**Background**
Firms that run packaging and woodworking lines shift stops, fences and tool heads between jobs. They run the machines themselves, and their own fitters repair them. They need an electric linear axis: a carriage driven along a beam by a motor that they fit to its input shaft. We supply the axis without motor, switches or cables.

**Goals**
- Stroke of at least 230 mm; other strokes to order without new tooling.
- Thrust of 4,000 N, also at the carriage's top face, in setting moves up to 0.05 m/s. Lightly loaded moves at 0.4 m/s.
- Payload 110 kg. Lasting guide loads, each alone: 2,000 N sideways, 1,100 N normal, 43 N m roll, 70 N m pitch, 100 N m yaw.
- Return to a position within 0.2 mm.
- Axes often work in pairs, so the carriage must trim by at least 1.5 mm each way once installed.
- Lubrication without dismantling; bearings from trade stock.

**Constraints**
- At most 680 mm long with the shaft, 190 wide and 135 high; at most 17 kg, for one fitter to lift.
- Motors give up to 20 N m and 3,000 rpm. Their housings have an 80 mm pilot bore and four M8 screws on an 88 mm square, and take an 18 x 45 mm shaft with a 6 mm key.
- Machine beds hold each end by M10 screws 40 mm apart. Tool plates have M10 screws in two rows 117 mm apart, at any spacing lengthwise. Switch cams fix to the carriage's sides by M6.
- Indoors at 5 to 40 °C, in dust and chips, which must stay out of the drive.
- 400 a year, at a works cost below €700.
- The maker has a general machine shop with turning, milling, grinding, cutting, pressing and welding. Suppliers provide castings, forgings, extrusions, mouldings, heat treatment and coatings.

---

**What the loads ask for**

The hard case is thrust at the carriage's top. The top lies 70 mm above the drive axis, so 4,000 N there tips the carriage with 280 N m, four times the lasting pitch load. I size the joints for it and leave it to slow moves. The payload weighs 110 x 9.81 = 1,080 N, just inside the normal load.

**Why a screw, and which thread**

A belt on a pulley of 20 mm radius needs 4,000 x 0.02 = 80 N m. The motor gives 20, so a belt means a gearbox. A ball screw needs only about 7 N m, but it costs more and runs back freely. With 20 N m to hand, a trapezoidal screw in a bronze nut serves the cost aim.

A lead of 5 mm would need 4,800 rpm for 0.4 m/s; 10 mm needs 2,400. I take Tr 28 x 10 with two starts. At a friction coefficient of 0.1, full thrust takes about 12 N m, and at 0.2 about 17.

The phosphor bronze nut is 52 mm long. Less its end chamfers, about 9.7 pitches of flank carry 4,000 / (π x 25.5 x 2.5 x 9.7) = 2.1 MPa. At 0.05 m/s they slide at 0.4 m/s, and how many such moves an hour the greased bronze bears has to be worked out. Full thrust at full speed would mean 3.2 m/s, and I rule that out. Buckling is remote: the 22.5 mm root over 0.5 m holds about 100 kN.

**Guiding beside the beam**

Ball rails on top of the beam are the usual choice. The beam's top is 91 mm above the bed; a low 24 mm rail set and a 16 mm slotted plate make 131 mm, which fits. But two rails with four runner blocks cost more than cut shafting and track rollers, and need rows of tapped holes along the beam. I put the guide at the sides instead: two hardened 12 mm rods, 73.5 mm apart, with four grooved track rollers, two a side, 140 mm apart lengthwise. Rods are cut from ground shafting and rollers are trade parts.

Two rollers sit on plain studs and two on studs with 0.5 mm of eccentricity, which press all four on the rods. I estimate 1 kN each at mid stroke and 1.6 kN beside a block, still to be tested. A side load of 2,000 N changes each roller by 500 N, so none lifts off.

Each stud joint is clamped by one M8 screw at 28 N m, about 17 kN. Full thrust at the top pulls along a roller's axis with 1.0 kN. The grooves touch the rods at 30 degrees, so this wedges the roller outward with 1.0 / tan 30° = 1.7 kN, more than the preload. Together they bend the joint with 1.7 x 12.95 + 1.0 x 21.75 = 44 N m. The tipping also takes 1 kN off the clamping force. At 18 N m, about 11 kN, a spacer with a 26 mm seat would stay shut only to about 40, and one with a 20 mm seat to 34, so its edge would begin to lift. At 17 kN, tightening by torque can fall a quarter short, and the remaining 12.8, less 1, still keeps the 26 mm seat shut to 11.8 x (26² + 11.5²) / (8 x 26) = 46 N m, 11.5 mm being the mouth of the hole in it. That passes 44 too narrowly on an estimated preload, so the torque must rise: 32 N m would hold to 53. The smaller joint at the roller's hub sees 35 and stays shut to 40.

Tightening can also run a quarter over, to 21 kN. That is the whole proof load of an M8 screw of grade 8.8, so these are grade 10.9, good for 30. Low heads are rated below their screws' full strength, so the heads are full ISO 4762 ones. They hang 3 mm below the carriage, where nothing is in their way. The screws reach 18 mm into the aluminium, whose threads then see 21,000 / (π x 8 x 18 x 0.8) = 58 MPa in shear, against about 100 at yield. At 32 N m these become 24 kN and 67 MPa, which screw and threads still bear.

**A beam with a slot in it**

The screw runs inside the beam, out of the chips, so the nut's carrier must reach out through a slot. The profile is 80 mm square in 6063 with a 51 mm tunnel, which clears the 49 mm carrier barrel by 1 mm all round. The slot is 9.4 mm wide for an 8 mm neck. In steel the same section would weigh 13 kg against 4.5, and the axis would pass 17 kg.

The extrusion keeps the slot shut with a 3 mm bridge. Once that is milled out, a 90 degree vee is milled for each rod, so that the rods match the holes in the end blocks.

**Keeping chips out of the slot**

A stainless band, 14 x 0.15 mm, lies on two magnetic strips in a rebate, 0.6 mm below the profile's top. Bellows would take stroke at both ends. Inside the carriage two acetal ramps lift the band 9 mm through the carrier's fork, and two sprung acetal sliders lay it down again. Its 60 mm bends stress it to 190,000 x 0.15 / 120 = 240 MPa, about a quarter of the yield of hard 301 strip. Felts in the end plates wipe the rods.

**From the nut to the tool plate**

The carrier is 6061, 76 mm long. Under its head the neck sees 4,000 x 41 / (8 x 76² / 6) = 21 MPa before notches, and a 2.5 mm radius eases the root.

Trimming rules out a fixed joint. Two M10 screws through each end plate pull on the carrier against the other pair, so one pair takes the thrust each way. Two steel bars with four M8 screws then clamp the head's wings up against the carriage with about 26 kN. That keeps the joint closed to 26,000 x 0.076 / 6 = 330 N m, against 4,000 x 0.056 = 224; tightened a quarter short, it still holds to 247. With the bars slack, backing off one pair and drawing up the other moves the carriage 2 mm either way.

**End blocks and bearings**

M8 holes on an 88 mm square, their centres 7 mm in from the faces, give a block 102 mm square. It carries the 80 mm spigot, and slots for M10 square nuts on all four faces. The rods enter each block by 28 mm and dowel it to the profile.

One sealed double-row angular contact bearing, 3304, takes thrust both ways in the drive block. Between 5 and 40 °C the aluminium frame and steel screw differ by about 500 x 11e-6 x 35 = 0.2 mm, so the 6203 at the far end is free to slide.

**Making 400 a year to order**

Profile, blocks, carriage body and carrier are extrusions, sawn and machined. The dies give slots and hollows that would otherwise be milled every time. Another stroke changes only the lengths of profile, rods, screw, band and magnetic strips. We have no machine to roll or whirl long threads, so the screw's thread is chased in light cuts and polished. Studs, spacers and threaded rings are turned, the end plates are milled, the clamp bars and ramps are laser-cut, and the felts are die-cut.

**Assembly and upkeep**

The rods slide into the profile. The carriage is built upside down with rollers, band, carrier and clamp bars, then slid on, and the eccentrics are set at mid stroke. The screw is wound through the nut; sliders, end plates and blocks follow. The clamp bars are tightened last, with the carriage at the drive block, where the screw centres the nut.

A nipple on one end plate feeds the nut through a pipe that slides as the carriage is trimmed. Ball oilers feed the felts. For an overhaul both blocks and the far bearing come off, the screw winds out and the carriage slides off. There are no cables or hoses on the axis.

**Against the brief**

- Stroke: met, 480 - 224 = 256 mm against 230. Other strokes: met, by cutting to length.
- Thrust within 20 N m: met by calculation, 12 N m greased. Nearly dry, at a friction coefficient of about 0.24, it is 19.5, too close to 20, so a greasing interval must be set, and with it the number of full-thrust moves an hour.
- Full thrust at the top face: to be tested. By calculation the stud joints only just stay shut, at 44 N m against 46, until their torque is raised, and I estimate a tilt of 0.9 mrad.
- Speed: 0.4 m/s takes 2,400 rpm, within the motor's 3,000; the nut's heat and wear at 3.2 m/s of sliding are to be tested.
- Payload and lasting guide loads: to be tested for life. When loads combine, their shares may add up to 1 at most, so the full payload must be centred on the carriage.
- Return within 0.2 mm: to be tested. Flank play alone is 0.16 mm and grows with wear. After 0.04 mm of wear it would use up the whole 0.2, so the motor's control must bring the carriage to each position from the same side, moving against the working load, which costs a little time per move.
- Trim: met, 2 mm each way against 1.5.
- Lubrication and trade bearings: met, by the nipple, the oilers and sealed or shielded catalogue bearings.
- Size: met, 616 x 170 x 121 mm against 680 x 190 x 135.
- Mass: met by estimate, 14.3 kg against 17; to be weighed.
- Motor, bed, tool plate and cam fixings: met, by the 80 mm spigot, M8 on an 88 mm square, the keyed 18 x 45 mm shaft, M10 slots 40 and 117 mm apart and M6 side slots.
- Temperature: to be tested. The sliding bearing frees the screw, but the rods and the band are clamped at both ends.
- Dust: to be tested.
- Cost: not costed. Parts prices and the hours for 400 a year, above all for chasing screws, must be added up against €700 before release. The trapezoidal screw, cut shafting, trade rollers and extrusions serve it.

Three weak spots stay open. The end stops are metal on metal, without buffers, which must be added; the stroke has 26 mm to spare for them. The gaps between carriage and blocks can trap a hand, so the machine must guard them. At 7.1 degrees of lead a well greased screw can run back under load, so upright use needs a motor brake, and so does a level axis that must hold a load with the motor off.

The one-sided approach and the brake belong to the buyer's motor and its control, and the instructions that go with each axis must call for both. Buyers haven't yet agreed to these or to the guards. The brake must hold at least 8 N m: without any friction, 4,000 N would turn the screw with 4,000 x 0.01 / 2π = 6.4 N m.

design.py (build123d, millimetres) builds the pieces and their assembly, and ends with product, the parts list, where each made piece names the folder of its shop programs. Its other words: bodies: what moves as one, the first standing still; joins: how the copies of a body hold; joints: a tree, each at 0 in the pose drawn; flexible: thin and springy; stops: copies that meet at the end of a range; couples: gears, screws, belts and cables; order: each copy with the way it comes from, and how far; show: about six seconds of the product at work; stands: false if it is held, hung or bolted down; mounted: what a wall, door or bench holds; bends: pressed aside as the other moves; carries: the load of its use; yearly: how many are made in a year; spec: the ratings, loads, sizes and flows of such a product; tools: tool points with their payload. Part 1 of 2:

FILE: design.py
"""ELT 80 linear axis: a trapezoidal screw in a slotted profile moves a roller carriage on two steel rods."""

import math
from functools import cache

from build123d import *


# x runs from the drive block's outer face; y and z are measured from the screw's axis.
LEAD_IN, EDGE = 0.5, 0.3  # chamfers at bores, seats and shaft ends, and at small ones
TAP_DRILL = {3: 2.5, 5: 4.2, 6: 5, 8: 6.8, 10: 8.5}
CLEARANCE = {3: 3.4, 5: 5.5, 8: 9, 10: 11}
CAP_HEAD = {3: (5.5, 2.5), 5: (8.5, 4), 8: (13, 6)}  # ISO 4762: head diameter, key
SET_KEY = {5: 2.5, 6: 3, 10: 5}  # ISO 4026

# Profile and guide rods
FRAME, PROFILE_L, PROFILE_R = 80, 480, 1.5
GRID = 20  # grooves, rod seats and block slots lie this far off centre
GROOVE_W = 12  # 90 degree grooves
TUNNEL_D, SLOT_W, BRIDGE_T = 51, 9.4, 3  # room for the nut carrier; at full thrust the rollers close the slot by 0.06 a side
SLOT_STOCK = 0.3  # on each flank, as extruded
PORT, PORT_THREAD = 32, 23  # M8 screw ports
ROD_D, ROD_Y = 12, 36.75
SPARE_SEAT_D = 12.2  # the empty lower seats
ROD_END = 28  # the rod's length in each block: it guides the drive block before the bearing meets its journal
ROD_PLAY, SEAT_BACK, SEAT_ROOT = 0.3, 3.7, (9, 3)  # the seat as extruded clears the rod; its flat back has a relief, so deep and so wide
VEE_W = 10  # the rod bears only on a 90 degree vee, milled in that back to the pitch of the blocks' holes once the slot is open
VEE_APEX = ROD_Y - ROD_D / math.sqrt(2)
DIE_R = 0.5  # least corner radius of the extrusions

# Cover band
BAND_W = 14
BAND_T, BAND_PLAY, BAND_SEAT = 0.15, 0.4, 0.6  # it lies in a milled rebate, whose walls guide it
BAND_END = 12  # length in each block
BAND_LIFT, BAND_CREST, BAND_R, BAND_ANGLE = 9, 40, 60, 15  # its wave through the carrier
MAGNET_W, MAGNET_T = 2.5, 1.5  # with its adhesive; laid against the rebate's wall
BAND_Z = FRAME / 2 - BAND_SEAT
REBATE_Y, REBATE_Z = BAND_W / 2 + BAND_PLAY, BAND_Z - MAGNET_T

# Bearing blocks
BLOCK, BLOCK_T, BLOCK_R = 102, 45, 2
BLOCK_SLOT = dict(mouth=10.4, lip=3, wide=17.5, deep=10, edge=1.2)  # for DIN 562 M10 square nuts
BAND_SLOT = dict(mouth=5.5, lip=2.5, wide=8.5, deep=10, edge=1)  # for a DIN 562 M5 square nut
BAND_WAY_H, BAND_GROOVE_W, BAND_GROOVE_Z = 2, 4, 35.5
BAND_LEAD_IN = 1  # round the band's way, on the inner face
SPIGOT_D, SPIGOT_H = 80, 1  # motor pilot
FLANGE_HOLE, FLANGE_THREAD = 44, 18  # motor flange: M8 on an 88 square
SLIT_W = 3.5  # from each flange hole to the screw hole beside it
BLOCK_PILOT_D = 8  # that screw hole as extruded
RELIEF_R, RELIEF_DEEP = 6.5, 7
RECESS_D, RECESS_DEEP = 46, 10
BLOCK_SCREW_L, BLOCK_CBORE_D, BLOCK_CBORE_DEEP = 55, 14, 8.5  # ISO 4762 M8
ROD_HOLE_DEEP = ROD_END + 1
CORE_D = 36  # the extrusion's own hole
CAP_H, CAP_WALL, CAP_FIT = 7, 1.8, 0.2  # end cover VK 40 x 7, squeezed in its rubber coat
CAP_SEAT = RECESS_DEEP + 2 * LEAD_IN + CAP_H  # it is pressed against a shoulder, so far from the outer face
SQUARE_NUT = {5: (8, 2.7), 10: (17, 5)}  # DIN 562: side, thickness
ROD_SCREW_L, BAND_SCREW_L = 8, 10
LENGTH = PROFILE_L + 2 * BLOCK_T
AXIS_Z = BLOCK / 2

# Screw bearings
FIXED_BORE, FIXED_D, FIXED_W, FIXED_RINGS = 20, 52, 22.2, (31, 42)  # 3304
FLOAT_BORE, FLOAT_D, FLOAT_W, FLOAT_RINGS = 17, 40, 12, (24.4, 33)  # 6203
SEAL_GAP, SEAL_DEEP = 0.05, 0.5
FLOAT_INSET, FLOAT_SEAT = 6, 22  # the bearing and the floor of its bore, from the far block's inner face
JOURNAL_FIT, UNDERCUT_W, UNDERCUT_DEEP = 0.01, 2, 0.2  # both journals are ground to m5, and both housings bored to H7
FINE_PITCH, RUNOUT_W, RUNOUT_DEEP = 1.5, 3, 0.3  # threaded rings and the reliefs of their threads
RETAINER_D, RETAINER_BORE, RETAINER_PCD, RETAINER_RELIEF = 55, 30, 42, (44, 1.5)  # M55 x 1.5
RING_T, PIN_HOLE_DEEP, RETAINER_PIN_D, NUT_RING_PIN_D = 12, 5, 4, 3  # both rings take a face spanner
LOCK_D, LOCK_FACE_D, LOCK_T, LOCK_SLOT, LOCK_PITCH = 32, 26, 6, (4, 2), 1  # DIN 981 KM4, M20 x 1
TAB_D, TAB_T, TAB_W, TAB_REACH, TAB_COUNT, TAB_ANGLE = 36, 1, 3.8, 8.5, 11, 25  # DIN 5406 MB4
SPACER_D, SPACER_T, SPACER_PLAY = 28, 2.5, 0.1
CLIP_GROOVE_D, CLIP_GROOVE_W, CLIP_T, CLIP_D = 16.2, 1.1, 1, 21  # DIN 471 17 x 1
TAB_X = RECESS_DEEP - SPACER_T
COLLAR_X = RECESS_DEEP + FIXED_W
FLOAT_X = LENGTH - BLOCK_T + FLOAT_INSET

# Lead screw and nut: Tr 28 x 10 P5 to ISO 2904
# Such screws are rolled or whirled; with no machine for that, the thread is chased in light cuts and polished
SHAFT_D, SHAFT_L, SHAFT_CHAMFER = 18, 45, 1
KEY_W, KEY_L, KEYWAY_DEEP, KEY_FIT = 6, 40, 3.5, 0.03  # DIN 6885 A 6 x 6 x 40, tight in a P9 keyway
SCREW_D, PITCH, STARTS, FLANK, CREST_GAP, BACKLASH = 28, 5, 2, 15, 0.25, 0.16
LOCK_RELIEF_X, LOCK_RELIEF_W, LOCK_RELIEF_D = 7, 1.5, 18.4
TAB_GROOVE_W, TAB_GROOVE_Z, TAB_GROOVE_X = 5, 7.5, (-5.5, 6.5)  # for the washer's inner tab, run on from the keyway
NECK_D, COLLAR_W, NECK_W, TAIL_NECK_W, TAIL = 22, 12, 18, 10, 4  # thread run-outs and the far end
NUT_D, NUT_L, NUT_PLAY = 38, 52, 0.03
LEAD = PITCH * STARTS
PITCH_D = SCREW_D - PITCH / 2
ROOT_D = SCREW_D - PITCH - 2 * CREST_GAP
THREAD_FROM, THREAD_TO = COLLAR_X + COLLAR_W + NECK_W, FLOAT_X - TAIL_NECK_W
SCREW_END = FLOAT_X + FLOAT_W + TAIL

# Carriage
CARRIAGE_X = 289
BODY_L, CARRIAGE_W, CARRIAGE_TOP, CARRIAGE_BOTTOM, CARRIAGE_R = 200, 170, 70, 4, 1.5
TOP_SLOT_Y = 58.5
TOP_SLOT = dict(mouth=10.4, lip=4, wide=17.5, deep=10.3, edge=1)  # for DIN 562 M10 square nuts
SIDE_SLOT_Z = (60, 40)
SIDE_SLOT = dict(mouth=6.4, lip=2.5, wide=11, deep=6.5, edge=0.5)  # for DIN 562 M6 square nuts
ARCH_Y, ARCH_Z, CHANNEL_Y, CHANNEL_Z = 43.5, 41.5, 25, 49.5  # the body's underside
POCKET_L, POCKET_R, POCKET_PLAY = 90, 6.5, 1  # it clears the carrier's head, whose wings are clamped against its two shoulders
BAY_Y, HEEL_W, BAY_RELIEF = 72, 3.5, 1  # a bay on each side of the pocket holds a clamp bar, with a ledge for its heel
PLATE_T, PLATE_GAP = 12, 1
PLATE_ROOT_R, PLATE_SLOT_EASE = 1.6, 0.6  # the plate's slots keep the cutter's radius, and are cut this much larger all round so that the nuts pass
# The large screws of both plates reach into the carrier and pull against each other at 15 N m, so that one pair takes the thrust each way.
# With the clamp bars slackened, backing off one pair and drawing up the other trims the carriage by 2 either way.
BIG_SCREW = dict(y=35, z=56, length=90, head=16, high=6.5, key=8, cbore=16.5, thread=26, threaded=26)  # DIN 6912 M10
SMALL_SCREW = dict(y=78.5, z=11, length=16, high=5, cbore=9, thread=11)  # ISO 4762 M5
OILER_Y, OILER_D, OILER_L, OILER_COLLAR, OILER_FIT = 64, 6, 6, (7, 0.8), 0.05
FELT_H, FELT_Y, FELT_T, FELT_R, FELT_BITE, FELT_POCKET = 16, 70, 5, 4, 1, 4.4  # squeezed against the rod and between plate and body
NIPPLE_Z = 45.5  # in line with a slot of the drive block, which takes the nipple at the end of the stroke
NIPPLE_THREAD, PLUG_L = 7, 5  # a plug shuts the same hole in the far plate
CARRIAGE_L = BODY_L + 2 * PLATE_T
TRAVEL = (BLOCK_T + CARRIAGE_L / 2 - CARRIAGE_X, LENGTH - BLOCK_T - CARRIAGE_L / 2 - CARRIAGE_X)

# Track rollers LFR5201-12 and their studs
ROLLER_BORE, ROLLER_D, ROLLER_W, ROLLER_RINGS = 12, 35, 15.9, (19, 28)
GOTHIC, CONTACT_ANGLE = 0.5, 30  # how much wider than the rod the groove's arcs are, and where they touch it
ROLLER_X, ROLLER_POCKET_D, ROLLER_ROOM = 70, 39, 3
ECCENTRIC = 0.5  # set at mid stroke 0.12 past first touch: each roller presses with 1 kN there, and 1.6 kN beside a block
WASHER_D, WASHER_T, WASHER_BORE, WASHER_NOSE, WASHER_PLAY = 26, 5, 10.8, (20, 1), 0.2  # the spacer lies in a recess, and its nose clears the roller's seal
STUD_HEAD_D, STUD_HEAD_T, STUD_HEX = 19, 3, 17
STUD_SHANK_D, STUD_SHANK_L, STUD_BORE, STUD_PLAY, JOURNAL_EDGE = 10.5, 6, 8.4, 0.02, 0.2
STUD_SCREW = dict(length=50, head=13, high=8, key=6, threaded=28)  # ISO 4762 M8, grade 10.9, at 28 N m, from below through stud, roller and spacer
ROLLER_Z = GRID - ROLLER_W / 2
ROLLER_POCKET_Z = ROLLER_Z + ROLLER_W + ROLLER_ROOM
ROLLER_SEAT_Z = ROLLER_Z + ROLLER_W + WASHER_T
JOURNAL_L, STUD_L = ROLLER_W - LEAD_IN, ROLLER_W + WASHER_T + STUD_SHANK_L

# Nut carrier
CARRIER_L, BARREL_D, NECK_T, BARREL_BORE = 76, 49, 8, 32
NECK_R = 2.5  # the neck's root under the head, which the thrust bends to and fro; it clears the magnetic strips
HEAD_W, HEAD_Z, HEAD_TOP, FORK_W, FORK_GAP = 88, 41, 63.5, 16, 0.8
WING_W, WING_Z, WING_STOCK = 100, 51, 0.5  # milled true to the bore; before they are clamped they slide 0.5 sideways to centre the nut on the screw
BAR_L, BAR_W, BAR_T, BAR_R = 89, 26, 12, 7  # clamp bars, under the top slots
BAR_SCREW_X, BAR_SCREW_L = 22, 30  # ISO 4762 M8 at 20 N m, reached from below beside the profile
NUT_RING_D, NUT_RING_BORE, NUT_RING_PCD = 42, 29.5, 35  # M42 x 1.5
GREASE_X, GREASE_CROSS_Z, GREASE_FEED_D, GREASE_PLUG_L, GREASE_PLUG_THREAD = -16, 44.5, 4, 5, 6.5
NUT_SCREW_L, NUT_SPOT_D, NUT_SPOT_DEEP = 8, 7, 2.5  # keeps the nut from turning
PIPE_D, PIPE_BORE, PIPE_END_D, PIPE_PLAY = 6, 2, 5, 0.03
PIPE_BONDED, PIPE_SLIDING, PIPE_ENTERED = 4, 13, 10  # it slides in the carrier as that is trimmed
RAMP_L, RAMP_FOOT_L, RAMP_FOOT_Z, RAMP_SCREW_Z, RAMP_SCREW_L = 24, 6, 32, 36, 12
RAMP_THREAD, BAND_SLIP = 9, 0.05
SLIDER_L, SLIDER_W, SLIDER_PLAY, SLIDER_TOP, SLIDER_LIFT = 22, 13, 0.2, 53, 1  # each floats in a slot that the end plate shuts
SLIDER_LEAD_IN, SLIDER_LEAD_ANGLE = 2.5, 30  # the slot's mouth presses the spring down as the slider is pushed in
SPRING_WIRE, SPRING_D, SPRING_COILS, SPRING_FREE = 0.9, 7, 5, 12.3  # presses its slider on the band with 10 N
SPRING_X, SPRING_Z, SPRING_HOLE_D = 90, 43.5, 7.5
GALLERY_L = CARRIER_L / 2 + GREASE_X + PIPE_END_D / 2
GREASE_CROSS_L, GREASE_DOWN_L = WING_W / 2 - 1, BARREL_D / 2 + GREASE_CROSS_Z
FORK_Z = BAND_Z + BAND_LIFT - FORK_GAP
PIPE_L = PIPE_BONDED + (BODY_L - CARRIER_L) / 2 + PIPE_ENTERED
SLIDER_X = (BODY_L - SLIDER_L) / 2 - SLIDER_PLAY
SLIDER_NOSE_X = SLIDER_X - (SLIDER_L - SLIDER_W) / 2
SLIDER_ROOF_Z = SLIDER_TOP + SLIDER_LIFT
SPRING_L = SLIDER_ROOF_Z - SPRING_Z

SIDES = (1, -1)
UP = (Align.CENTER, Align.CENTER, Align.MIN)
DOWN = (Align.CENTER, Align.CENTER, Align.MAX)


def pair(y, z):
    return [(y, z), (-y, z)]


def square(half):
    return pair(half, half) + pair(half, -half)


def across(x, outward=1):
    """The plane across the axis at x, with z as its second axis; holes placed on it go in against outward."""
    return Plane(origin=(x, 0, 0), x_dir=(0, outward, 0), z_dir=(outward, 0, 0))


def underside(z):
    return Plane(origin=(0, 0, z), x_dir=(1, 0, 0), z_dir=(0, 0, -1))


def rounded(corners):
    """A sketch through corners (u, v, radius)."""
    with BuildSketch() as shape:
        with BuildLine():
            Polyline(*[c[:2] for c in corners], close=True)
        make_face()
        for u, v, radius in corners:
            if radius:
                fillet(shape.vertices().sort_by_distance((u, v, 0))[0], radius)
    return shape.sketch


def mirrored(half):
    return half + [(-u, v, radius) for u, v, radius in reversed(half)]


def slot_corners(mouth, lip, wide, deep, edge, root=DIE_R):
    """A T-slot that opens toward +v in a face at v = 0."""
    flare = mouth / 2 + edge + 1
    return mirrored([(flare, 2, 0), (flare, 0, 0), (mouth / 2, 0, edge), (mouth / 2, -lip, DIE_R), (wide / 2, -lip, root), (wide / 2, -deep, root)])


def turn(profile):
    """Revolves a half section (radius, z) about z."""
    with BuildSketch(Plane.XZ) as half:
        with BuildLine():
            Polyline(*profile, close=True)
        make_face()
    with BuildPart() as body:
        revolve(half.sketch, axis=Axis.Z)
    return body.part


@cache
def drilling(d, depth, thread=0, thread_depth=0, mouth=0):
    """What a drill, and a tap after it, take out below z = 0; mouth is the countersink's diameter."""
    r, top = d / 2, (thread or d) / 2
    entry = [(mouth / 2, 0), (top, top - mouth / 2)] if mouth else [(top, 0)]
    tapped = [(top, -thread_depth), (r, -thread_depth)] if thread else []
    return turn([(0, 0), *entry, *tapped, (r, -depth), (0, -depth - r * math.tan(math.radians(20)))])


def drill_depth(size, thread_depth):
    return thread_depth + 2.5 * (size - TAP_DRILL[size])


def tapping(size, thread_depth, mouth=0):
    return drilling(TAP_DRILL[size], drill_depth(size, thread_depth), size, thread_depth, mouth)


@cache
def seat(d, depth):
    """A flat-bottomed bore below z = 0, with its lead-in."""
    return turn([(0, 0), (d / 2 + LEAD_IN, 0), (d / 2, -LEAD_IN), (d / 2, -depth), (0, -depth)])


def funnel(length, height, lead_in, angle=45):
    """The lead-in below z = 0 round an opening of that length and height, as a pointed cutter leaves it."""
    with BuildPart() as mouth:
        with BuildSketch():
            SlotOverall(length + 2 * lead_in, height + 2 * lead_in)
        extrude(amount=-(lead_in + height / 4) / math.tan(math.radians(angle)), taper=angle)
    return mouth.part


# ---------------------------------------------------------------- frame


def rod_seat():
    """As extruded, open toward +u."""
    with BuildSketch() as seat_shape:
        Circle(ROD_D / 2 + ROD_PLAY)
        with Locations((-SEAT_BACK, 0)):
            Rectangle(ROD_D, ROD_D, align=(Align.MAX, Align.CENTER), mode=Mode.SUBTRACT)
        SlotOverall(2 * SEAT_ROOT[0], SEAT_ROOT[1])
        fillet([v for v in seat_shape.vertices() if abs(v.X + SEAT_BACK) < 0.01], DIE_R)
    return seat_shape.sketch


def profile_section():
    """As extruded: a bridge keeps the slot shut until it is milled out."""
    half, flank = FRAME / 2, SLOT_W / 2 - SLOT_STOCK
    vee = [(GRID - GROOVE_W / 2, half, DIE_R), (GRID, half - GROOVE_W / 2, 1), (GRID + GROOVE_W / 2, half, DIE_R), (half, half, PROFILE_R)]
    slot = [(flank, TUNNEL_D / 2 + BRIDGE_T, DIE_R), (flank, half, DIE_R)]
    with BuildSketch() as section:
        add(rounded(mirrored(slot + vee + [(u, -v, radius) for u, v, radius in reversed(vee)])))
        Circle(TUNNEL_D / 2, mode=Mode.SUBTRACT)
        with Locations(Location((ROD_Y, GRID)), Location((-ROD_Y, GRID), 180)):
            add(rod_seat(), mode=Mode.SUBTRACT)
        with Locations(*pair(ROD_Y, -GRID)):
            Circle(SPARE_SEAT_D / 2, mode=Mode.SUBTRACT)
        lips = [v for v in section.vertices() if abs(abs(v.X) - half) < 0.01 and abs(abs(v.Y) - GRID) < ROD_D / 2]
        fillet(lips, DIE_R)
        with Locations(*square(PORT)):
            Circle(TAP_DRILL[8] / 2, mode=Mode.SUBTRACT)
    return section.sketch


def make_profile():
    along, mouth = (Align.MIN, Align.CENTER, Align.MIN), VEE_APEX + VEE_W / 2
    with BuildPart() as profile:
        extrude(Plane.YZ * profile_section(), amount=PROFILE_L, dir=(1, 0, 0))
        Box(PROFILE_L, SLOT_W, FRAME / 2, align=along, mode=Mode.SUBTRACT)
        with Locations((0, 0, REBATE_Z)):
            Box(PROFILE_L, 2 * REBATE_Y, FRAME / 2 - REBATE_Z, align=along, mode=Mode.SUBTRACT)
        with BuildSketch(Plane.YZ):
            add(rounded([(VEE_APEX, GRID, 0), (mouth, GRID - VEE_W / 2, 0), (mouth, GRID + VEE_W / 2, 0)]))
            mirror(about=Plane.YZ)
        extrude(amount=PROFILE_L, dir=(1, 0, 0), mode=Mode.SUBTRACT)
        with Locations(across(0, -1), across(PROFILE_L)):
            with Locations(*square(PORT)):
                CounterSinkHole(8 / 2, (8 + LEAD_IN) / 2, PORT_THREAD, 90)
    return profile.part


def make_guide_rod():
    r, end = ROD_D / 2, PROFILE_L + 2 * ROD_END
    with BuildPart() as rod:
        Cylinder(r, end, align=UP)
        chamfer(rod.edges().filter_by(GeomType.CIRCLE), 2 * LEAD_IN)
    return rod.part


def corner_ports():
    """A flange hole and a screw hole as extruded, and the slit between them; u runs along the block's diagonal."""
    inner, outer = PORT * math.sqrt(2), FLANGE_HOLE * math.sqrt(2)
    with BuildSketch() as ports:
        with Locations((inner, 0)):
            Circle(BLOCK_PILOT_D / 2)
            Rectangle(outer - inner, SLIT_W, align=(Align.MIN, Align.CENTER))
        with Locations((outer, 0)):
            Circle(TAP_DRILL[8] / 2)
        fillet([v for v in ports.vertices() if abs(abs(v.Y) - SLIT_W / 2) < 0.01], DIE_R)
    return ports.sketch


def block_section():
    rib, top = REBATE_Y - BAND_GROOVE_W, BAND_Z + BAND_WAY_H
    band_way = mirrored([(REBATE_Y, top, DIE_R), (REBATE_Y, BAND_GROOVE_Z, 1.8), (rib, BAND_GROOVE_Z, 1.8), (rib, BAND_Z, DIE_R)])
    with BuildSketch() as section:
        RectangleRounded(BLOCK, BLOCK, BLOCK_R)
        with PolarLocations(0, 4):
            with Locations(*pair(GRID, BLOCK / 2)):
                add(rounded(slot_corners(**BLOCK_SLOT)), mode=Mode.SUBTRACT)
        with Locations((0, BLOCK / 2)):
            add(rounded(slot_corners(**BAND_SLOT)), mode=Mode.SUBTRACT)
        add(rounded(band_way), mode=Mode.SUBTRACT)
        with PolarLocations(0, 4, start_angle=45):
            add(corner_ports(), mode=Mode.SUBTRACT)
        Circle(CORE_D / 2, mode=Mode.SUBTRACT)
    return section.sketch


def bearing_block(bore):
    """Both blocks, with the outer face at x = 0; bore is the half section (radius, x) behind the recess."""
    recess = [(0, -SPIGOT_H), (RECESS_D / 2 + LEAD_IN, -SPIGOT_H), (RECESS_D / 2, LEAD_IN - SPIGOT_H), (RECESS_D / 2, RECESS_DEEP)]
    rim = [(SPIGOT_D / 2 - EDGE, -SPIGOT_H), (BLOCK, -SPIGOT_H), (BLOCK, 0), (SPIGOT_D / 2, 0), (SPIGOT_D / 2, EDGE - SPIGOT_H)]
    with BuildPart() as block:
        extrude(across(-SPIGOT_H) * block_section(), amount=SPIGOT_H + BLOCK_T, dir=(1, 0, 0))
        with Locations(across(0)):
            add(turn(rim), mode=Mode.SUBTRACT)
            add(turn(recess + bore + [(0, BLOCK_T)]), mode=Mode.SUBTRACT)
        with Locations(across(-SPIGOT_H, -1)):
            with Locations(*square(PORT)):
                CounterBoreHole(CLEARANCE[8] / 2, BLOCK_CBORE_D / 2, SPIGOT_H + BLOCK_CBORE_DEEP)
        with Locations(across(0, -1)):
            with Locations(*square(FLANGE_HOLE)):
                CounterSinkHole(8 / 2, (8 + LEAD_IN) / 2, FLANGE_THREAD, 90)
        with BuildSketch(across(BLOCK_T)):
            with Locations(*square(FLANGE_HOLE + RELIEF_R)):
                RectangleRounded(4 * RELIEF_R, 4 * RELIEF_R, RELIEF_R)
        extrude(amount=-RELIEF_DEEP, mode=Mode.SUBTRACT)
        with Locations(across(BLOCK_T)):
            with Locations(*pair(ROD_Y, GRID)):  # the rods dowel the block to the profile
                add(seat(ROD_D, ROD_HOLE_DEEP), mode=Mode.SUBTRACT)
            with Locations((0, BAND_Z + BAND_WAY_H / 2)):
                add(funnel(2 * REBATE_Y, BAND_WAY_H, BAND_LEAD_IN), mode=Mode.SUBTRACT)
    return block.part


def threaded_mouth(seat_d, thread_d, start, end):
    """The half section of a seat's end at start, a thread relief, and the thread up to the face at end."""
    r, relief = thread_d / 2, thread_d / 2 + RUNOUT_DEEP
    return [(seat_d / 2, start - LEAD_IN), (seat_d / 2 + LEAD_IN, start), (relief, start), (relief, start + RUNOUT_W), (r, start + RUNOUT_W), (r, end)]


def make_drive_block():
    return bearing_block([(FIXED_D / 2, RECESS_DEEP), *threaded_mouth(FIXED_D, RETAINER_D, COLLAR_X - LEAD_IN, BLOCK_T)])


def make_far_block():
    r, core, lead_in, floor = FLOAT_D / 2, CORE_D / 2, 2 * LEAD_IN, BLOCK_T - FLOAT_SEAT
    cap_seat = [(r + lead_in, RECESS_DEEP), (r, RECESS_DEEP + lead_in), (r, CAP_SEAT), (core, CAP_SEAT)]
    return bearing_block(cap_seat + [(core, floor), (r, floor), (r, BLOCK_T - lead_in), (r + lead_in, BLOCK_T)])


def threaded_ring(d, bore, pcd, pin_d, relief=None):
    """Bears on z = 0, and is turned by two pin holes in its other face."""
    with BuildPart() as ring:
        Cylinder(d / 2, RING_T, align=UP)
        chamfer(ring.edges().filter_by(GeomType.CIRCLE), 1)
        Hole(bore / 2)
        if relief:
            Cylinder(relief[0] / 2, relief[1], align=UP, mode=Mode.SUBTRACT)
        with Locations(*[(u, v, RING_T) for u, v in pair(pcd / 2, 0)]):
            add(drilling(pin_d, PIN_HOLE_DEEP), mode=Mode.SUBTRACT)
    return ring.part


def make_bearing_retainer():
    return threaded_ring(RETAINER_D, RETAINER_BORE, RETAINER_PCD, RETAINER_PIN_D, RETAINER_RELIEF)


def band_wave():
    """The band's underside from its crest down to the profile: the x of the two corners, and the tangent length at each."""
    tangent = BAND_R * math.tan(math.radians(BAND_ANGLE / 2))
    return BAND_CREST + tangent, BAND_CREST + tangent + BAND_LIFT / math.tan(math.radians(BAND_ANGLE)), tangent


def band_ends():
    return BLOCK_T - BAND_END - CARRIAGE_X, LENGTH - BLOCK_T + BAND_END - CARRIAGE_X


def under_band(offset):
    """All that lies under the band's underside, raised by offset; x from the carriage's middle."""
    upper, lower, _ = band_wave()
    shift, (start, end) = offset * math.tan(math.radians(BAND_ANGLE / 2)), band_ends()
    wave = mirrored([(lower + shift, BAND_Z + offset, BAND_R + BAND_T - offset), (upper + shift, BAND_Z + BAND_LIFT + offset, BAND_R + offset)])
    return rounded([(end, 0, 0), (end, BAND_Z + offset, 0), *wave, (start, BAND_Z + offset, 0), (start, 0, 0)])


def make_cover_band():
    with BuildPart() as band:
        with BuildSketch(Plane.XZ):
            add(under_band(BAND_T))
            add(under_band(0), mode=Mode.SUBTRACT)
        extrude(amount=BAND_W / 2, both=True)
    return band.part


# ---------------------------------------------------------------- screw and nut


def groove_width(d, at_pitch_line, outward):
    """A thread groove's width at diameter d; outward is 1 on the screw and -1 in the nut."""
    return at_pitch_line + outward * (d - PITCH_D) * math.tan(math.radians(FLANK))


def thread_groove(root_d, open_d, at_pitch_line):
    """One turn of the groove, starting at z = 0."""
    outward = 1 if open_d > root_d else -1
    root, mouth = (groove_width(d, at_pitch_line, outward) / 2 for d in (root_d, open_d))
    with BuildPart() as groove:
        with BuildSketch(Plane.XZ):
            with BuildLine():
                Polyline((root_d / 2, -root), (open_d / 2, -mouth), (open_d / 2, mouth), (root_d / 2, root), close=True)
            make_face()
        sweep(path=Helix(LEAD, LEAD, PITCH_D / 2), is_frenet=True)
    return groove.part


def screw_blank():
    """Half sections of the drive end and the far end, each from the axis to the thread's diameter; z is the product's x."""
    r, neck, shaft, lock = SCREW_D / 2, NECK_D / 2, SHAFT_D / 2, FIXED_BORE / 2
    fixed, tail, clip = (FIXED_BORE + JOURNAL_FIT) / 2, (FLOAT_BORE + JOURNAL_FIT) / 2, FLOAT_X + FLOAT_W
    drive = [
        (0, -SHAFT_L), (shaft - SHAFT_CHAMFER, -SHAFT_L), (shaft, SHAFT_CHAMFER - SHAFT_L), (shaft, 0),
        (lock - 0.7, 0), (lock, 0.7), (lock, LOCK_RELIEF_X), (LOCK_RELIEF_D / 2, LOCK_RELIEF_X),
        (LOCK_RELIEF_D / 2, LOCK_RELIEF_X + LOCK_RELIEF_W), (fixed, LOCK_RELIEF_X + LOCK_RELIEF_W),
        (fixed, COLLAR_X - UNDERCUT_W), (fixed - UNDERCUT_DEEP, COLLAR_X - UNDERCUT_W), (fixed - UNDERCUT_DEEP, COLLAR_X),
        (r - LEAD_IN, COLLAR_X), (r, COLLAR_X + LEAD_IN), (r, COLLAR_X + COLLAR_W), (neck, COLLAR_X + COLLAR_W),
        (neck, THREAD_FROM), (r, THREAD_FROM + r - neck),
    ]
    far = [
        (0, SCREW_END), (tail - SHAFT_CHAMFER, SCREW_END), (tail, SCREW_END - SHAFT_CHAMFER), (tail, clip + CLIP_GROOVE_W),
        (CLIP_GROOVE_D / 2, clip + CLIP_GROOVE_W), (CLIP_GROOVE_D / 2, clip), (tail, clip),
        (tail, FLOAT_X + UNDERCUT_W), (tail - UNDERCUT_DEEP, FLOAT_X + UNDERCUT_W), (tail - UNDERCUT_DEEP, FLOAT_X),
        (neck, FLOAT_X), (neck, THREAD_TO), (r, THREAD_TO - r + neck),
    ]
    return drive, far


def make_lead_screw():
    drive, far = screw_blank()
    first, last = (math.floor((x - CARRIAGE_X) / PITCH) for x in (THREAD_FROM - LEAD, THREAD_TO))
    with BuildPart() as screw:
        add(turn(drive + far[::-1]))
        with BuildSketch(Plane(origin=(0, SHAFT_D / 2 - KEYWAY_DEEP, -SHAFT_L / 2), x_dir=(0, 0, 1), z_dir=(0, 1, 0))):
            SlotOverall(KEY_L, KEY_W - KEY_FIT)
        extrude(amount=KEY_W, mode=Mode.SUBTRACT)
        with BuildSketch(Plane(origin=(0, TAB_GROOVE_Z, sum(TAB_GROOVE_X) / 2), x_dir=(0, 0, 1), z_dir=(0, 1, 0))):
            SlotCenterToCenter(TAB_GROOVE_X[1] - TAB_GROOVE_X[0], TAB_GROOVE_W)
        extrude(amount=TAB_GROOVE_W, mode=Mode.SUBTRACT)
        with Locations(*[(0, 0, CARRIAGE_X + k * PITCH) for k in range(first, last + 1)]):
            add(thread_groove(ROOT_D, SCREW_D + 2 * CREST_GAP, PITCH / 2 + BACKLASH), mode=Mode.SUBTRACT)
    return screw.part


def nut_blank():
    bore, r, half, mouth = (SCREW_D - PITCH) / 2, (NUT_D - NUT_PLAY) / 2, NUT_L / 2, SCREW_D / 2 + 2 * CREST_GAP
    end = [(bore, half - mouth + bore), (mouth, half), (r - 2 * LEAD_IN, half), (r, half - 2 * LEAD_IN)]
    return end + [(u, -z) for u, z in reversed(end)]


def make_lead_nut():
    turns = math.ceil(NUT_L / 2 / PITCH)
    with BuildPart() as nut:
        add(turn(nut_blank()))
        with Locations(*[(0, 0, (k + 0.5) * PITCH) for k in range(-turns - STARTS, turns)]):
            add(thread_groove(SCREW_D + 2 * CREST_GAP, ROOT_D, PITCH / 2), mode=Mode.SUBTRACT)
        with Locations(Plane(origin=(0, NUT_D / 2, GREASE_X), z_dir=(0, 1, 0))):
            Cylinder(GREASE_FEED_D / 2, NUT_D / 2, align=DOWN, mode=Mode.SUBTRACT)
        with Locations(Plane(origin=(0, -NUT_D / 2, GREASE_X), z_dir=(0, -1, 0))):
            Cylinder(NUT_SPOT_D / 2, NUT_SPOT_DEEP, align=DOWN, mode=Mode.SUBTRACT)
    return nut.part


def make_bearing_spacer():
    with BuildPart() as ring:
        Cylinder(SPACER_D / 2, SPACER_T, align=UP)
        Hole((FIXED_BORE + SPACER_PLAY) / 2)
        chamfer(ring.edges().filter_by(GeomType.CIRCLE).group_by(Axis.Z)[-1], EDGE)
    return ring.part


def carrier_section():
    neck, fork, head, tip, shoulder = NECK_T / 2, FORK_W / 2, HEAD_W / 2 + WING_STOCK, WING_W / 2, WING_Z + WING_STOCK
    wing = [(tip, HEAD_Z, DIE_R), (tip, shoulder, DIE_R), (head, shoulder, DIE_R)]
    with BuildSketch() as section:
        add(rounded(mirrored([(neck, 0, 0), (neck, HEAD_Z, NECK_R), *wing, (head, HEAD_TOP, 2), (fork, HEAD_TOP, 2), (fork, FORK_Z, 1)])))
        Circle(BARREL_D / 2)
        fillet([v for v in section.vertices() if abs(abs(v.X) - neck) < 0.01 and v.Y < BARREL_D / 2], 1)
        Circle(BARREL_BORE / 2, mode=Mode.SUBTRACT)
    return section.sketch


def make_nut_carrier():
    half, seat_end = CARRIER_L / 2, NUT_L / 2
    with BuildPart() as carrier:
        extrude(across(-half) * carrier_section(), amount=CARRIER_L, dir=(1, 0, 0))
        with BuildSketch(Plane.XY.offset(WING_Z)):
            Rectangle(CARRIER_L, WING_W)
            Rectangle(CARRIER_L, HEAD_W, mode=Mode.SUBTRACT)
        extrude(amount=HEAD_TOP - WING_Z, mode=Mode.SUBTRACT)
        with Locations(across(0)):
            add(turn([(0, -seat_end), (NUT_D / 2, -seat_end), *threaded_mouth(NUT_D, NUT_RING_D, seat_end - LEAD_IN, half), (0, half)]), mode=Mode.SUBTRACT)
        with Locations(across(half), across(-half, -1)):
            with Locations(*pair(BIG_SCREW["y"], BIG_SCREW["z"])):
                add(tapping(10, BIG_SCREW["thread"], 10 + 2 * LEAD_IN), mode=Mode.SUBTRACT)
            with Locations((0, RAMP_SCREW_Z)):
                add(tapping(3, RAMP_THREAD), mode=Mode.SUBTRACT)
        # grease runs along the cheek, across under the band, and down the neck into the nut
        with Locations(across(-half, -1)):
            with Locations((-GRID, NIPPLE_Z)):
                add(drilling(PIPE_END_D, GALLERY_L, mouth=PIPE_END_D + 2 * LEAD_IN), mode=Mode.SUBTRACT)
        with Locations(Plane(origin=(GREASE_X, WING_W / 2, GREASE_CROSS_Z), z_dir=(0, 1, 0))):
            add(drilling(TAP_DRILL[5], GREASE_CROSS_L, 5, GREASE_PLUG_THREAD), mode=Mode.SUBTRACT)
        with Locations(underside(-BARREL_D / 2)):
            with Locations((GREASE_X, 0)):
                add(drilling(TAP_DRILL[6], GREASE_DOWN_L, 6, BARREL_D / 2), mode=Mode.SUBTRACT)
    return carrier.part


def bar_outline():
    with BuildSketch() as outline:
        RectangleRounded(BAR_L, BAR_W, BAR_R)
    return outline.sketch


def make_clamp_bar():
    """One long edge bears under a wing of the carrier, the other on the ledge of its bay."""
    with BuildPart() as bar:
        extrude(bar_outline(), amount=BAR_T)
        with Locations(*pair(BAR_SCREW_X, 0)):
            Hole(CLEARANCE[8] / 2)
    return bar.part


def make_nut_ring():
    return threaded_ring(NUT_RING_D, NUT_RING_BORE, NUT_RING_PCD, NUT_RING_PIN_D)


def ramp_section():
    start, nose = CARRIER_L / 2, FRAME / 2 + PLATE_GAP
    foot, tip = start + RAMP_FOOT_L, start + RAMP_L
    with BuildSketch() as section:
        add(rounded([(start, RAMP_FOOT_Z, 0), (foot, RAMP_FOOT_Z, 0), (foot, nose, 2.2), (tip, nose, 0), (tip, HEAD_TOP, 0), (start, HEAD_TOP, 0)]))
        add(under_band(-BAND_SLIP), mode=Mode.INTERSECT)
        fillet(section.vertices().group_by(Axis.X)[-1], 1)
    return section.sketch


def make_band_ramp():
    with BuildPart() as ramp:
        extrude(Plane.XZ * ramp_section(), amount=NECK_T / 2, both=True)
        with Locations(across(CARRIER_L / 2 + RAMP_FOOT_L)):
            with Locations((0, RAMP_SCREW_Z)):
                Hole(CLEARANCE[3] / 2, RAMP_FOOT_L)
    return ramp.part


def slider_section():
    with BuildSketch() as section:
        with Locations((SLIDER_X, SLIDER_TOP)):
            Rectangle(SLIDER_L, SLIDER_TOP - BAND_Z, align=(Align.CENTER, Align.MAX))
        add(under_band(BAND_T), mode=Mode.SUBTRACT)
        fillet(section.vertices().group_by(Axis.X)[0].sort_by(Axis.Y)[0], 2)
        chamfer(section.vertices().group_by(Axis.X)[-1].sort_by(Axis.Y)[0], LEAD_IN)
    return section.sketch


def make_band_slider():
    with BuildPart() as slider:
        extrude(Plane.XZ * slider_section(), amount=SLIDER_W / 2, both=True)
        with BuildSketch(Plane.XY.offset(CHANNEL_Z - SLIDER_LIFT)):  # the top is rounded to the end of its slot
            with Locations((SLIDER_NOSE_X, 0)):
                Rectangle(SLIDER_W, 2 * SLIDER_W, align=(Align.MAX, Align.CENTER))
                Circle(SLIDER_W / 2, mode=Mode.SUBTRACT)
        extrude(amount=SPRING_L, mode=Mode.SUBTRACT)
        with Locations((SPRING_X, 0, SPRING_Z)):
            Cylinder(SPRING_HOLE_D / 2, SPRING_L, align=UP, mode=Mode.SUBTRACT)
    return slider.part


def make_slider_spring():
    with BuildPart() as spring:
        Cylinder(SPRING_D / 2, SPRING_L, align=UP)
        Hole(SPRING_D / 2 - SPRING_WIRE)
    return spring.part


def pipe_blank():
    bore, r, spigot = PIPE_BORE / 2, PIPE_D / 2, (PIPE_END_D - PIPE_PLAY) / 2
    return [
        (bore, 0), (spigot - EDGE, 0), (spigot, EDGE), (spigot, PIPE_BONDED), (r, PIPE_BONDED),
        (r, PIPE_L - PIPE_SLIDING), (spigot, PIPE_L - PIPE_SLIDING), (spigot, PIPE_L - EDGE), (spigot - EDGE, PIPE_L), (bore, PIPE_L),
    ]


def make_grease_pipe():
    with BuildPart() as pipe:
        add(turn(pipe_blank()))
    return pipe.part


# ---------------------------------------------------------------- carriage


def eased(ease, mouth, lip, wide, deep, edge):
    return dict(mouth=mouth + ease, lip=lip - ease, wide=wide + 2 * ease, deep=deep + ease, edge=edge)


def slot_places(ease):
    """Each T-slot of the carriage, larger by ease: its sizes, the middle of its mouth, and how it is turned."""
    top = [(eased(ease, **TOP_SLOT), (side * TOP_SLOT_Y, CARRIAGE_TOP), 0) for side in SIDES]
    return top + [(eased(ease, **SIDE_SLOT), (side * CARRIAGE_W / 2, z), -90 * side) for side in SIDES for z in SIDE_SLOT_Z]


def carriage_outline(arch):
    """The inverted U, without slots; arch is one half of its inside, from the middle down."""
    return rounded(mirrored(arch + [(CARRIAGE_W / 2, CARRIAGE_BOTTOM, CARRIAGE_R), (CARRIAGE_W / 2, CARRIAGE_TOP, CARRIAGE_R)]))


def slotted(outline, root, ease=0):
    with BuildSketch() as section:
        add(outline)
        for sizes, mouth, angle in slot_places(ease):
            with Locations(Location(mouth, angle)):
                add(rounded(slot_corners(**sizes, root=root)), mode=Mode.SUBTRACT)
    return section.sketch


def body_section():
    arch = [(CHANNEL_Y, CHANNEL_Z, 2), (CHANNEL_Y, ARCH_Z, 1), (ARCH_Y, ARCH_Z, 2), (ARCH_Y, CARRIAGE_BOTTOM, 1)]
    return slotted(carriage_outline(arch), DIE_R)


def stud_places():
    return [(end * ROLLER_X, side * TOP_SLOT_Y) for side in SIDES for end in (-1, 1)]


def bar_screw_places():
    return [(end * BAR_SCREW_X, side * TOP_SLOT_Y) for side in SIDES for end in (-1, 1)]


def pocket_steps():
    """Half the width and the floor of the bays, of their relief behind the ledges, of the wings' shoulders, and of the head's pocket."""
    return [(BAY_Y, HEAD_Z), (BAY_Y - HEEL_W, HEAD_Z + BAY_RELIEF), (WING_W / 2 + POCKET_PLAY, WING_Z), (HEAD_W / 2 + POCKET_PLAY, HEAD_TOP + POCKET_PLAY)]


def make_carriage_body():
    half, slot_floor = BODY_L / 2, CARRIAGE_TOP - TOP_SLOT["deep"]
    with BuildPart() as body:
        extrude(across(-half) * body_section(), amount=BODY_L, dir=(1, 0, 0))
        for wide, floor in pocket_steps():
            with BuildSketch(Plane.XY.offset(floor)):
                RectangleRounded(POCKET_L, 2 * wide, POCKET_R)
            extrude(amount=-floor, mode=Mode.SUBTRACT)
        with Locations(underside(HEAD_Z + BAY_RELIEF)):
            with Locations(*bar_screw_places()):
                add(seat(8, 2 * LEAD_IN), mode=Mode.SUBTRACT)
        with Locations(underside(ROLLER_POCKET_Z)):
            with Locations(*stud_places()):
                Cylinder(ROLLER_POCKET_D / 2, ROLLER_POCKET_Z, align=UP, mode=Mode.SUBTRACT)
                add(seat(WASHER_D + WASHER_PLAY, ROLLER_SEAT_Z - ROLLER_POCKET_Z), mode=Mode.SUBTRACT)
        with Locations(underside(ROLLER_SEAT_Z)):
            with Locations(*stud_places()):
                add(seat(STUD_SHANK_D, STUD_SHANK_L + 1), mode=Mode.SUBTRACT)
        with Locations(Plane.XY.offset(slot_floor)):  # M8, through into the top slots
            with Locations(*stud_places(), *bar_screw_places()):
                Cylinder(8 / 2, slot_floor, align=DOWN, mode=Mode.SUBTRACT)
        with BuildSketch(Plane.XY.offset(CHANNEL_Z)):
            with Locations(*pair(half, 0)):
                SlotCenterToCenter(2 * (half - SLIDER_NOSE_X), SLIDER_W + 2 * SLIDER_PLAY)
        extrude(amount=SLIDER_ROOF_Z - CHANNEL_Z, mode=Mode.SUBTRACT)
        with Locations(across(half), across(-half, -1)):
            with Locations((0, SLIDER_ROOF_Z - SLIDER_LEAD_IN)):
                add(funnel(SLIDER_W + 2 * SLIDER_PLAY, 2 * SLIDER_LEAD_IN, SLIDER_LEAD_IN, SLIDER_LEAD_ANGLE), mode=Mode.SUBTRACT)
            with Locations(*pair(BIG_SCREW["y"], BIG_SCREW["z"])):
                CounterSinkHole(CLEARANCE[10] / 2, CLEARANCE[10] / 2 + EDGE, half, 90)
            with Locations(*pair(SMALL_SCREW["y"], SMALL_SCREW["z"])):
                add(tapping(5, SMALL_SCREW["thread"], 5 + LEAD_IN), mode=Mode.SUBTRACT)
    return body.part


def plate_outline():
    gap = FRAME / 2 + PLATE_GAP
    with BuildSketch() as outline:
        add(carriage_outline([(gap, gap, 2 * PROFILE_R), (gap, CARRIAGE_BOTTOM, DIE_R)]))
        with Locations(*pair(ROD_Y, GRID)):
            Circle(ROD_D / 2 + PLATE_GAP, mode=Mode.SUBTRACT)
    return outline.sketch


def felt_corners(start):
    low, high = GRID - FELT_H / 2, GRID + FELT_H / 2
    return [(start, low, 0), (FELT_Y, low, FELT_R), (FELT_Y, high, FELT_R), (start, high, 0)]


def make_end_plate():
    """The outer face is at x = 0, the back toward +x."""
    with BuildPart() as plate:
        extrude(Plane.YZ * slotted(plate_outline(), PLATE_ROOT_R, PLATE_SLOT_EASE), amount=PLATE_T, dir=(1, 0, 0))
        with BuildSketch(across(PLATE_T)):  # felt pockets
            add(rounded(felt_corners(ROD_Y)))
            mirror(about=Plane.YZ)
        extrude(amount=-FELT_POCKET, mode=Mode.SUBTRACT)
        with Locations(across(0, -1)):
            for size, screw in ((10, BIG_SCREW), (5, SMALL_SCREW)):
                with Locations(*pair(screw["y"], screw["z"])):
                    CounterBoreHole(CLEARANCE[size] / 2, screw["cbore"] / 2, screw["high"])
            with Locations(*pair(OILER_Y, GRID)):
                CounterSinkHole(OILER_D / 2, OILER_D / 2 + EDGE, PLATE_T, 90)
            with Locations((-GRID, NIPPLE_Z)):
                add(drilling(PIPE_END_D, PLATE_T, 6, NIPPLE_THREAD), mode=Mode.SUBTRACT)
        with Locations(across(PLATE_T)):
            with Locations((GRID, NIPPLE_Z)):
                CounterSinkHole(PIPE_END_D / 2, PIPE_END_D / 2 + EDGE, PIPE_BONDED, 90)
    return plate.part


def wiper_section():
    with BuildSketch() as section:
        add(rounded(felt_corners(FRAME / 2 + LEAD_IN)))
        with Locations((ROD_Y, GRID)):
            Circle(ROD_D / 2 - FELT_BITE, mode=Mode.SUBTRACT)
    return section.sketch


def make_rod_wiper():
    with BuildPart() as wiper:
        extrude(Pos(0, -GRID) * wiper_section(), amount=FELT_T / 2, both=True)
    return wiper.part


def stud(offset):
    """The head bears on z = 0; the journal stands on the axis, the shank and the screw's hole offset along x."""
    with BuildPart() as body:
        with BuildSketch():
            Circle(STUD_HEAD_D / 2)
            RegularPolygon(STUD_HEX / 2, 6, major_radius=False, mode=Mode.INTERSECT)
        extrude(amount=-STUD_HEAD_T)
        Cylinder((ROLLER_BORE - STUD_PLAY / 2) / 2, JOURNAL_L, align=UP)
        chamfer(body.edges().group_by(Axis.Z)[-1], JOURNAL_EDGE)
        with Locations((offset, 0, STUD_L)):
            Cylinder((STUD_SHANK_D - STUD_PLAY) / 2, STUD_L - JOURNAL_L, align=DOWN)
        chamfer(body.edges().group_by(Axis.Z)[-1], LEAD_IN)
        with Locations((offset, 0, STUD_L)):
            Hole(STUD_BORE / 2)
    return body.part


def make_plain_stud():
    return stud(0)


def make_eccentric_stud():
    return stud(ECCENTRIC)


def make_roller_spacer():
    """Its nose bears on the roller's hub at z = 0, and its wide face on the carriage."""
    nose_d, nose_h = WASHER_NOSE
    with BuildPart() as spacer:
        Cylinder(nose_d / 2, nose_h, align=UP)
        with Locations((0, 0, nose_h)):
            Cylinder(WASHER_D / 2, WASHER_T - nose_h, align=UP)
        Hole(WASHER_BORE / 2)
        chamfer(spacer.edges().filter_by(GeomType.CIRCLE).group_by(Axis.Z)[0], EDGE)
    return spacer.part


# ---------------------------------------------------------------- bought parts


def socket_screw(d, length, head, high, key, **_):
    with BuildPart() as screw:
        Cylinder(head / 2, high, align=UP)
        chamfer(screw.edges().group_by(Axis.Z)[-1], d / 16)
        Cylinder(d / 2, length, align=DOWN)
        chamfer(screw.edges().group_by(Axis.Z)[0], d / 12)
        with BuildSketch(Plane.XY.offset(high)):
            RegularPolygon(key / 2, 6, major_radius=False)
        extrude(amount=-0.55 * high, mode=Mode.SUBTRACT)
    return screw.part


def make_cap_screw(d, length):
    return socket_screw(d, length, CAP_HEAD[d][0], d, CAP_HEAD[d][1])


def make_set_screw(d, length):
    with BuildPart() as screw:
        Cylinder(d / 2, length, align=DOWN)
        chamfer(screw.edges().group_by(Axis.Z)[0], d / 10)
        with BuildSketch():
            RegularPolygon(SET_KEY[d] / 2, 6, major_radius=False)
        extrude(amount=-0.4 * min(length, 1.5 * d), mode=Mode.SUBTRACT)
    return screw.part


def make_square_nut(d):
    side, thick = SQUARE_NUT[d]
    with BuildPart() as nut:
        Box(side, side, thick, align=DOWN)
        Hole(d / 2)
    return nut.part


def make_ring(bore, outside, width):
    with BuildPart() as ring:
        Cylinder(outside / 2, width, align=UP)
        Hole(bore / 2)
        chamfer(ring.edges().filter_by(GeomType.CIRCLE), LEAD_IN)
    return ring.part

def make_outer_ring(inner_ring, seal, outside, width):
    """A bearing's outer ring with its seals, which lie a little below the faces."""
    with BuildPart() as ring:
        Cylinder(outside / 2, width, align=UP)
        chamfer(ring.edges().filter_by(GeomType.CIRCLE), LEAD_IN)
        Hole(inner_ring / 2 + SEAL_GAP)
        with Locations((0, 0, 0), (0, 0, width)):
            Cylinder(seal / 2, 2 * SEAL_DEEP, mode=Mode.SUBTRACT)
    return ring.part


def make_roller():
    """The outer ring; its groove is a gothic arch, which touches the rod at two points."""
    out, up = GOTHIC * math.cos(math.radians(CONTACT_ANGLE)), GOTHIC * math.sin(math.radians(CONTACT_ANGLE))
    with BuildPart() as roller:
        add(make_outer_ring(*ROLLER_RINGS, ROLLER_D, ROLLER_W))
        with BuildSketch(Plane.XZ):
            for side, mode in zip(SIDES, (Mode.ADD, Mode.INTERSECT)):
                with Locations((TOP_SLOT_Y - ROD_Y + out, ROLLER_W / 2 + side * up)):
                    Circle(ROD_D / 2 + GOTHIC, mode=mode)
        revolve(axis=Axis.Z, mode=Mode.SUBTRACT)
    return roller.part


def make_lock_nut():
    r, big, face = FIXED_BORE / 2, LOCK_D / 2, LOCK_FACE_D / 2
    with BuildPart() as nut:
        add(turn([(r, 0), (face, 0), (big, 1.7), (big, LOCK_T), (r, LOCK_T)]))
        with PolarLocations(big, 4):
            Box(2 * LOCK_SLOT[1], LOCK_SLOT[0], LOCK_T, align=UP, mode=Mode.SUBTRACT)
    return nut.part


def make_tab_washer():
    """Bears on z = 0. Its inner tab points inward from +y; its first tooth is drawn as it is bent into a slot of the nut."""
    face, tip, slot = LOCK_FACE_D / 2, TAB_D / 2, LOCK_D / 2 - LOCK_SLOT[1] + 0.1
    rise, long = (tip - face) * math.tan(math.radians(TAB_ANGLE)), tip - face - LEAD_IN
    straight = [(face, 0), (tip, rise), (tip, rise + TAB_T), (face, TAB_T)]
    bent = [(slot + TAB_T, 0), (slot + TAB_T, long), (slot, long), (slot, TAB_T)]
    with BuildPart() as washer:
        with BuildSketch():
            Circle(face)
            Circle(FIXED_BORE / 2, mode=Mode.SUBTRACT)
            with Locations((0, TAB_REACH)):
                Rectangle(TAB_W, TAB_W, align=(Align.CENTER, Align.MIN))
        extrude(amount=TAB_T)
        for k in range(TAB_COUNT):
            with BuildSketch(Plane.XZ.rotated((0, 0, 360 * k / TAB_COUNT))):
                with BuildLine():
                    Polyline((face - 1, 0), *(straight if k else bent), (face - 1, TAB_T), close=True)
                make_face()
            extrude(amount=TAB_W / 2, both=True)
    return washer.part


def make_end_cap():
    with BuildPart() as cap:
        Cylinder((FLOAT_D + CAP_FIT) / 2, CAP_H, align=UP)
        chamfer(cap.edges().filter_by(GeomType.CIRCLE), LEAD_IN)
        Cylinder(FLOAT_D / 2 - CAP_WALL, CAP_H - CAP_WALL, align=UP, mode=Mode.SUBTRACT)
    return cap.part


def make_key():
    with BuildPart() as key:
        with BuildSketch():
            SlotOverall(KEY_L, KEY_W)
        extrude(amount=KEY_W)
        chamfer(key.edges().filter_by(Plane.XY), 0.3)
    return key.part


def make_circlip():
    with BuildPart() as clip:
        with BuildSketch():
            Circle(CLIP_D / 2)
            with Locations(*pair(2.7, CLIP_D / 2 - 0.3)):
                Circle(2)
                Circle(0.85, mode=Mode.SUBTRACT)
            Circle(CLIP_GROOVE_D / 2, mode=Mode.SUBTRACT)
            Rectangle(1.6, CLIP_D, align=(Align.CENTER, Align.MIN), mode=Mode.SUBTRACT)
        extrude(amount=CLIP_T)
    return clip.part


def make_grease_nipple():
    """DIN 71412 A, M6 x 1, hexagon 7."""
    with BuildPart() as nipple:
        with BuildSketch():
            RegularPolygon(7 / 2, 6, major_radius=False)
        extrude(amount=3)
        add(turn([(0, -5.5), (2.5, -5.5), (3, -5), (3, 3), (2.2, 4.5), (2.2, 7), (0, 7)]))
        with Locations((0, 0, 7.5)):
            Sphere(3.25, arc_size1=-40, arc_size2=48)
        Hole(1)
    return nipple.part


def make_oiler():
    r, (collar, high) = (OILER_D + OILER_FIT) / 2, OILER_COLLAR
    with BuildPart() as oiler:
        add(turn([(1, -OILER_L), (r - 0.3, -OILER_L), (r, 0.3 - OILER_L), (r, 0), (collar / 2, 0), (collar / 2, high / 2), (r, high), (1.5, high), (1, 0)]))
        with Locations((0, 0, high - 1.6)):
            Sphere(1.5)
    return oiler.part


def make_magnet_strip():
    with BuildPart() as strip:
        Box(PROFILE_L, MAGNET_W, MAGNET_T, align=DOWN)
    return strip.part


# ---------------------------------------------------------------- assembly


def at(x, y=0, z=0, turned=0):
    """A place measured from the screw's axis, turned about the upright."""
    return Location((x, y, AXIS_Z + z), (0, 0, turned))


def lengthwise(x, y=0, z=0, way=1):
    """The piece's z along the axis, and its y upward."""
    return at(x, y, z) * across(0, way).location


def inverted(x, y, z):
    return Location((x, y, AXIS_Z + z), (180, 0, 0))


def sideways(x, y, z):
    """The piece's z pointing out of the side that it is on."""
    return Location((x, y, AXIS_Z + z), (math.copysign(90, -y), 0, 0))


ENDS = (-1, 1)  # drive end, far end
ROLLERS = [(CARRIAGE_X + x - ECCENTRIC * (y < 0), y) for x, y in stud_places()]


def on_block(end, depth):
    """The x at depth behind a block's outer face."""
    return LENGTH / 2 + end * (LENGTH / 2 - depth)


def on_plate(end, depth):
    """The x at depth behind an end plate's outer face."""
    return CARRIAGE_X + end * (CARRIAGE_L / 2 - depth)


if __name__ == "__main__":
    guide_rod, magnet_strip, end_plate, rod_wiper, oiler = make_guide_rod(), make_magnet_strip(), make_end_plate(), make_rod_wiper(), make_oiler()
    band_ramp, band_slider, plain_stud, eccentric_stud = make_band_ramp(), make_band_slider(), make_plain_stud(), make_eccentric_stud()
    roller, roller_hub, roller_spacer = make_roller(), make_ring(ROLLER_BORE, ROLLER_RINGS[0], ROLLER_W), make_roller_spacer()
    block_screw, stud_screw = make_cap_screw(8, BLOCK_SCREW_L), socket_screw(8, **STUD_SCREW)
    corner_screw, ramp_screw, slider_spring = make_cap_screw(5, SMALL_SCREW["length"]), make_cap_screw(3, RAMP_SCREW_L), make_slider_spring()
    plate_screw = socket_screw(10, **BIG_SCREW)
    rod_nut, rod_screw, band_nut, band_screw = make_square_nut(10), make_set_screw(10, ROD_SCREW_L), make_square_nut(5), make_set_screw(5, BAND_SCREW_L)
    clamp_bar, clamp_screw = make_clamp_bar(), make_cap_screw(8, BAR_SCREW_L)
    rod_clamps = [(on_block(end, BLOCK_T - SQUARE_NUT[10][0] / 2), side) for end in ENDS for side in SIDES]
    band_clamps = [on_block(end, BLOCK_T - SQUARE_NUT[5][0] / 2) for end in ENDS]

    assembly = Compound(children=[
        at(BLOCK_T) * make_profile(),  # Profile-1
        *[lengthwise(BLOCK_T - ROD_END, side * ROD_Y, GRID) * guide_rod for side in SIDES],  # Guide rod
        *[at(LENGTH / 2, side * (REBATE_Y - MAGNET_W / 2), BAND_Z) * magnet_strip for side in SIDES],  # Magnetic strip
        at(CARRIAGE_X) * make_cover_band(),  # Cover band-1
        at(0) * make_drive_block(),  # Drive block-1
        at(LENGTH, turned=180) * make_far_block(),  # Far block-1
        *[lengthwise(on_block(end, BLOCK_CBORE_DEEP), y, z, end) * block_screw for end in ENDS for y, z in square(PORT)],  # Block screw
        *[sideways(x, side * (BLOCK / 2 - BLOCK_SLOT["lip"]), GRID) * rod_nut for x, side in rod_clamps],  # Rod clamp nut
        *[sideways(x, side * (ROD_Y + ROD_D / 2 + ROD_SCREW_L), GRID) * rod_screw for x, side in rod_clamps],  # Rod clamp screw
        *[at(x, 0, BLOCK / 2 - BAND_SLOT["lip"]) * band_nut for x in band_clamps],  # Band clamp nut
        *[at(x, 0, BAND_Z + BAND_T + BAND_SCREW_L) * band_screw for x in band_clamps],  # Band clamp screw
        lengthwise(RECESS_DEEP) * make_outer_ring(*FIXED_RINGS, FIXED_D, FIXED_W),  # Fixed bearing outer-1
        lengthwise(COLLAR_X) * make_bearing_retainer(),  # Bearing retainer-1
        lengthwise(FLOAT_X) * make_outer_ring(*FLOAT_RINGS, FLOAT_D, FLOAT_W),  # Floating bearing outer-1
        lengthwise(LENGTH - CAP_SEAT) * make_end_cap(),  # End cap-1

        lengthwise(0) * make_lead_screw(),  # Lead screw-1
        lengthwise(RECESS_DEEP) * make_ring(FIXED_BORE, FIXED_RINGS[0], FIXED_W),  # Fixed bearing inner-1
        lengthwise(TAB_X) * make_bearing_spacer(),  # Bearing spacer-1
        lengthwise(TAB_X, way=-1) * make_tab_washer(),  # Tab washer-1
        lengthwise(TAB_X - TAB_T, way=-1) * make_lock_nut(),  # Lock nut-1
        at(-SHAFT_L / 2, 0, SHAFT_D / 2 - KEYWAY_DEEP) * make_key(),  # Key-1
        lengthwise(FLOAT_X) * make_ring(FLOAT_BORE, FLOAT_RINGS[0], FLOAT_W),  # Floating bearing inner-1
        lengthwise(FLOAT_X + FLOAT_W) * make_circlip(),  # Circlip-1

        at(CARRIAGE_X) * make_carriage_body(),  # Carriage body-1
        at(CARRIAGE_X) * make_nut_carrier(),  # Nut carrier-1
        lengthwise(CARRIAGE_X) * make_lead_nut(),  # Lead nut-1
        lengthwise(CARRIAGE_X + NUT_L / 2) * make_nut_ring(),  # Nut ring-1
        inverted(CARRIAGE_X + GREASE_X, 0, NUT_SPOT_DEEP - NUT_D / 2 - NUT_SCREW_L) * make_set_screw(6, NUT_SCREW_L),  # Nut set screw-1
        sideways(CARRIAGE_X + GREASE_X, WING_W / 2, GREASE_CROSS_Z) * make_set_screw(5, GREASE_PLUG_L),  # Grease plug-1
        *[at(CARRIAGE_X, side * TOP_SLOT_Y, HEAD_Z - BAR_T) * clamp_bar for side in SIDES],  # Clamp bar
        *[inverted(CARRIAGE_X + x, y, HEAD_Z - BAR_T) * clamp_screw for x, y in bar_screw_places()],  # Clamp screw
        *[at(CARRIAGE_X, turned=angle) * band_ramp for angle in (180, 0)],  # Band ramp
        *[lengthwise(CARRIAGE_X + end * (CARRIER_L / 2 + RAMP_FOOT_L), 0, RAMP_SCREW_Z, end) * ramp_screw for end in ENDS],  # Ramp screw
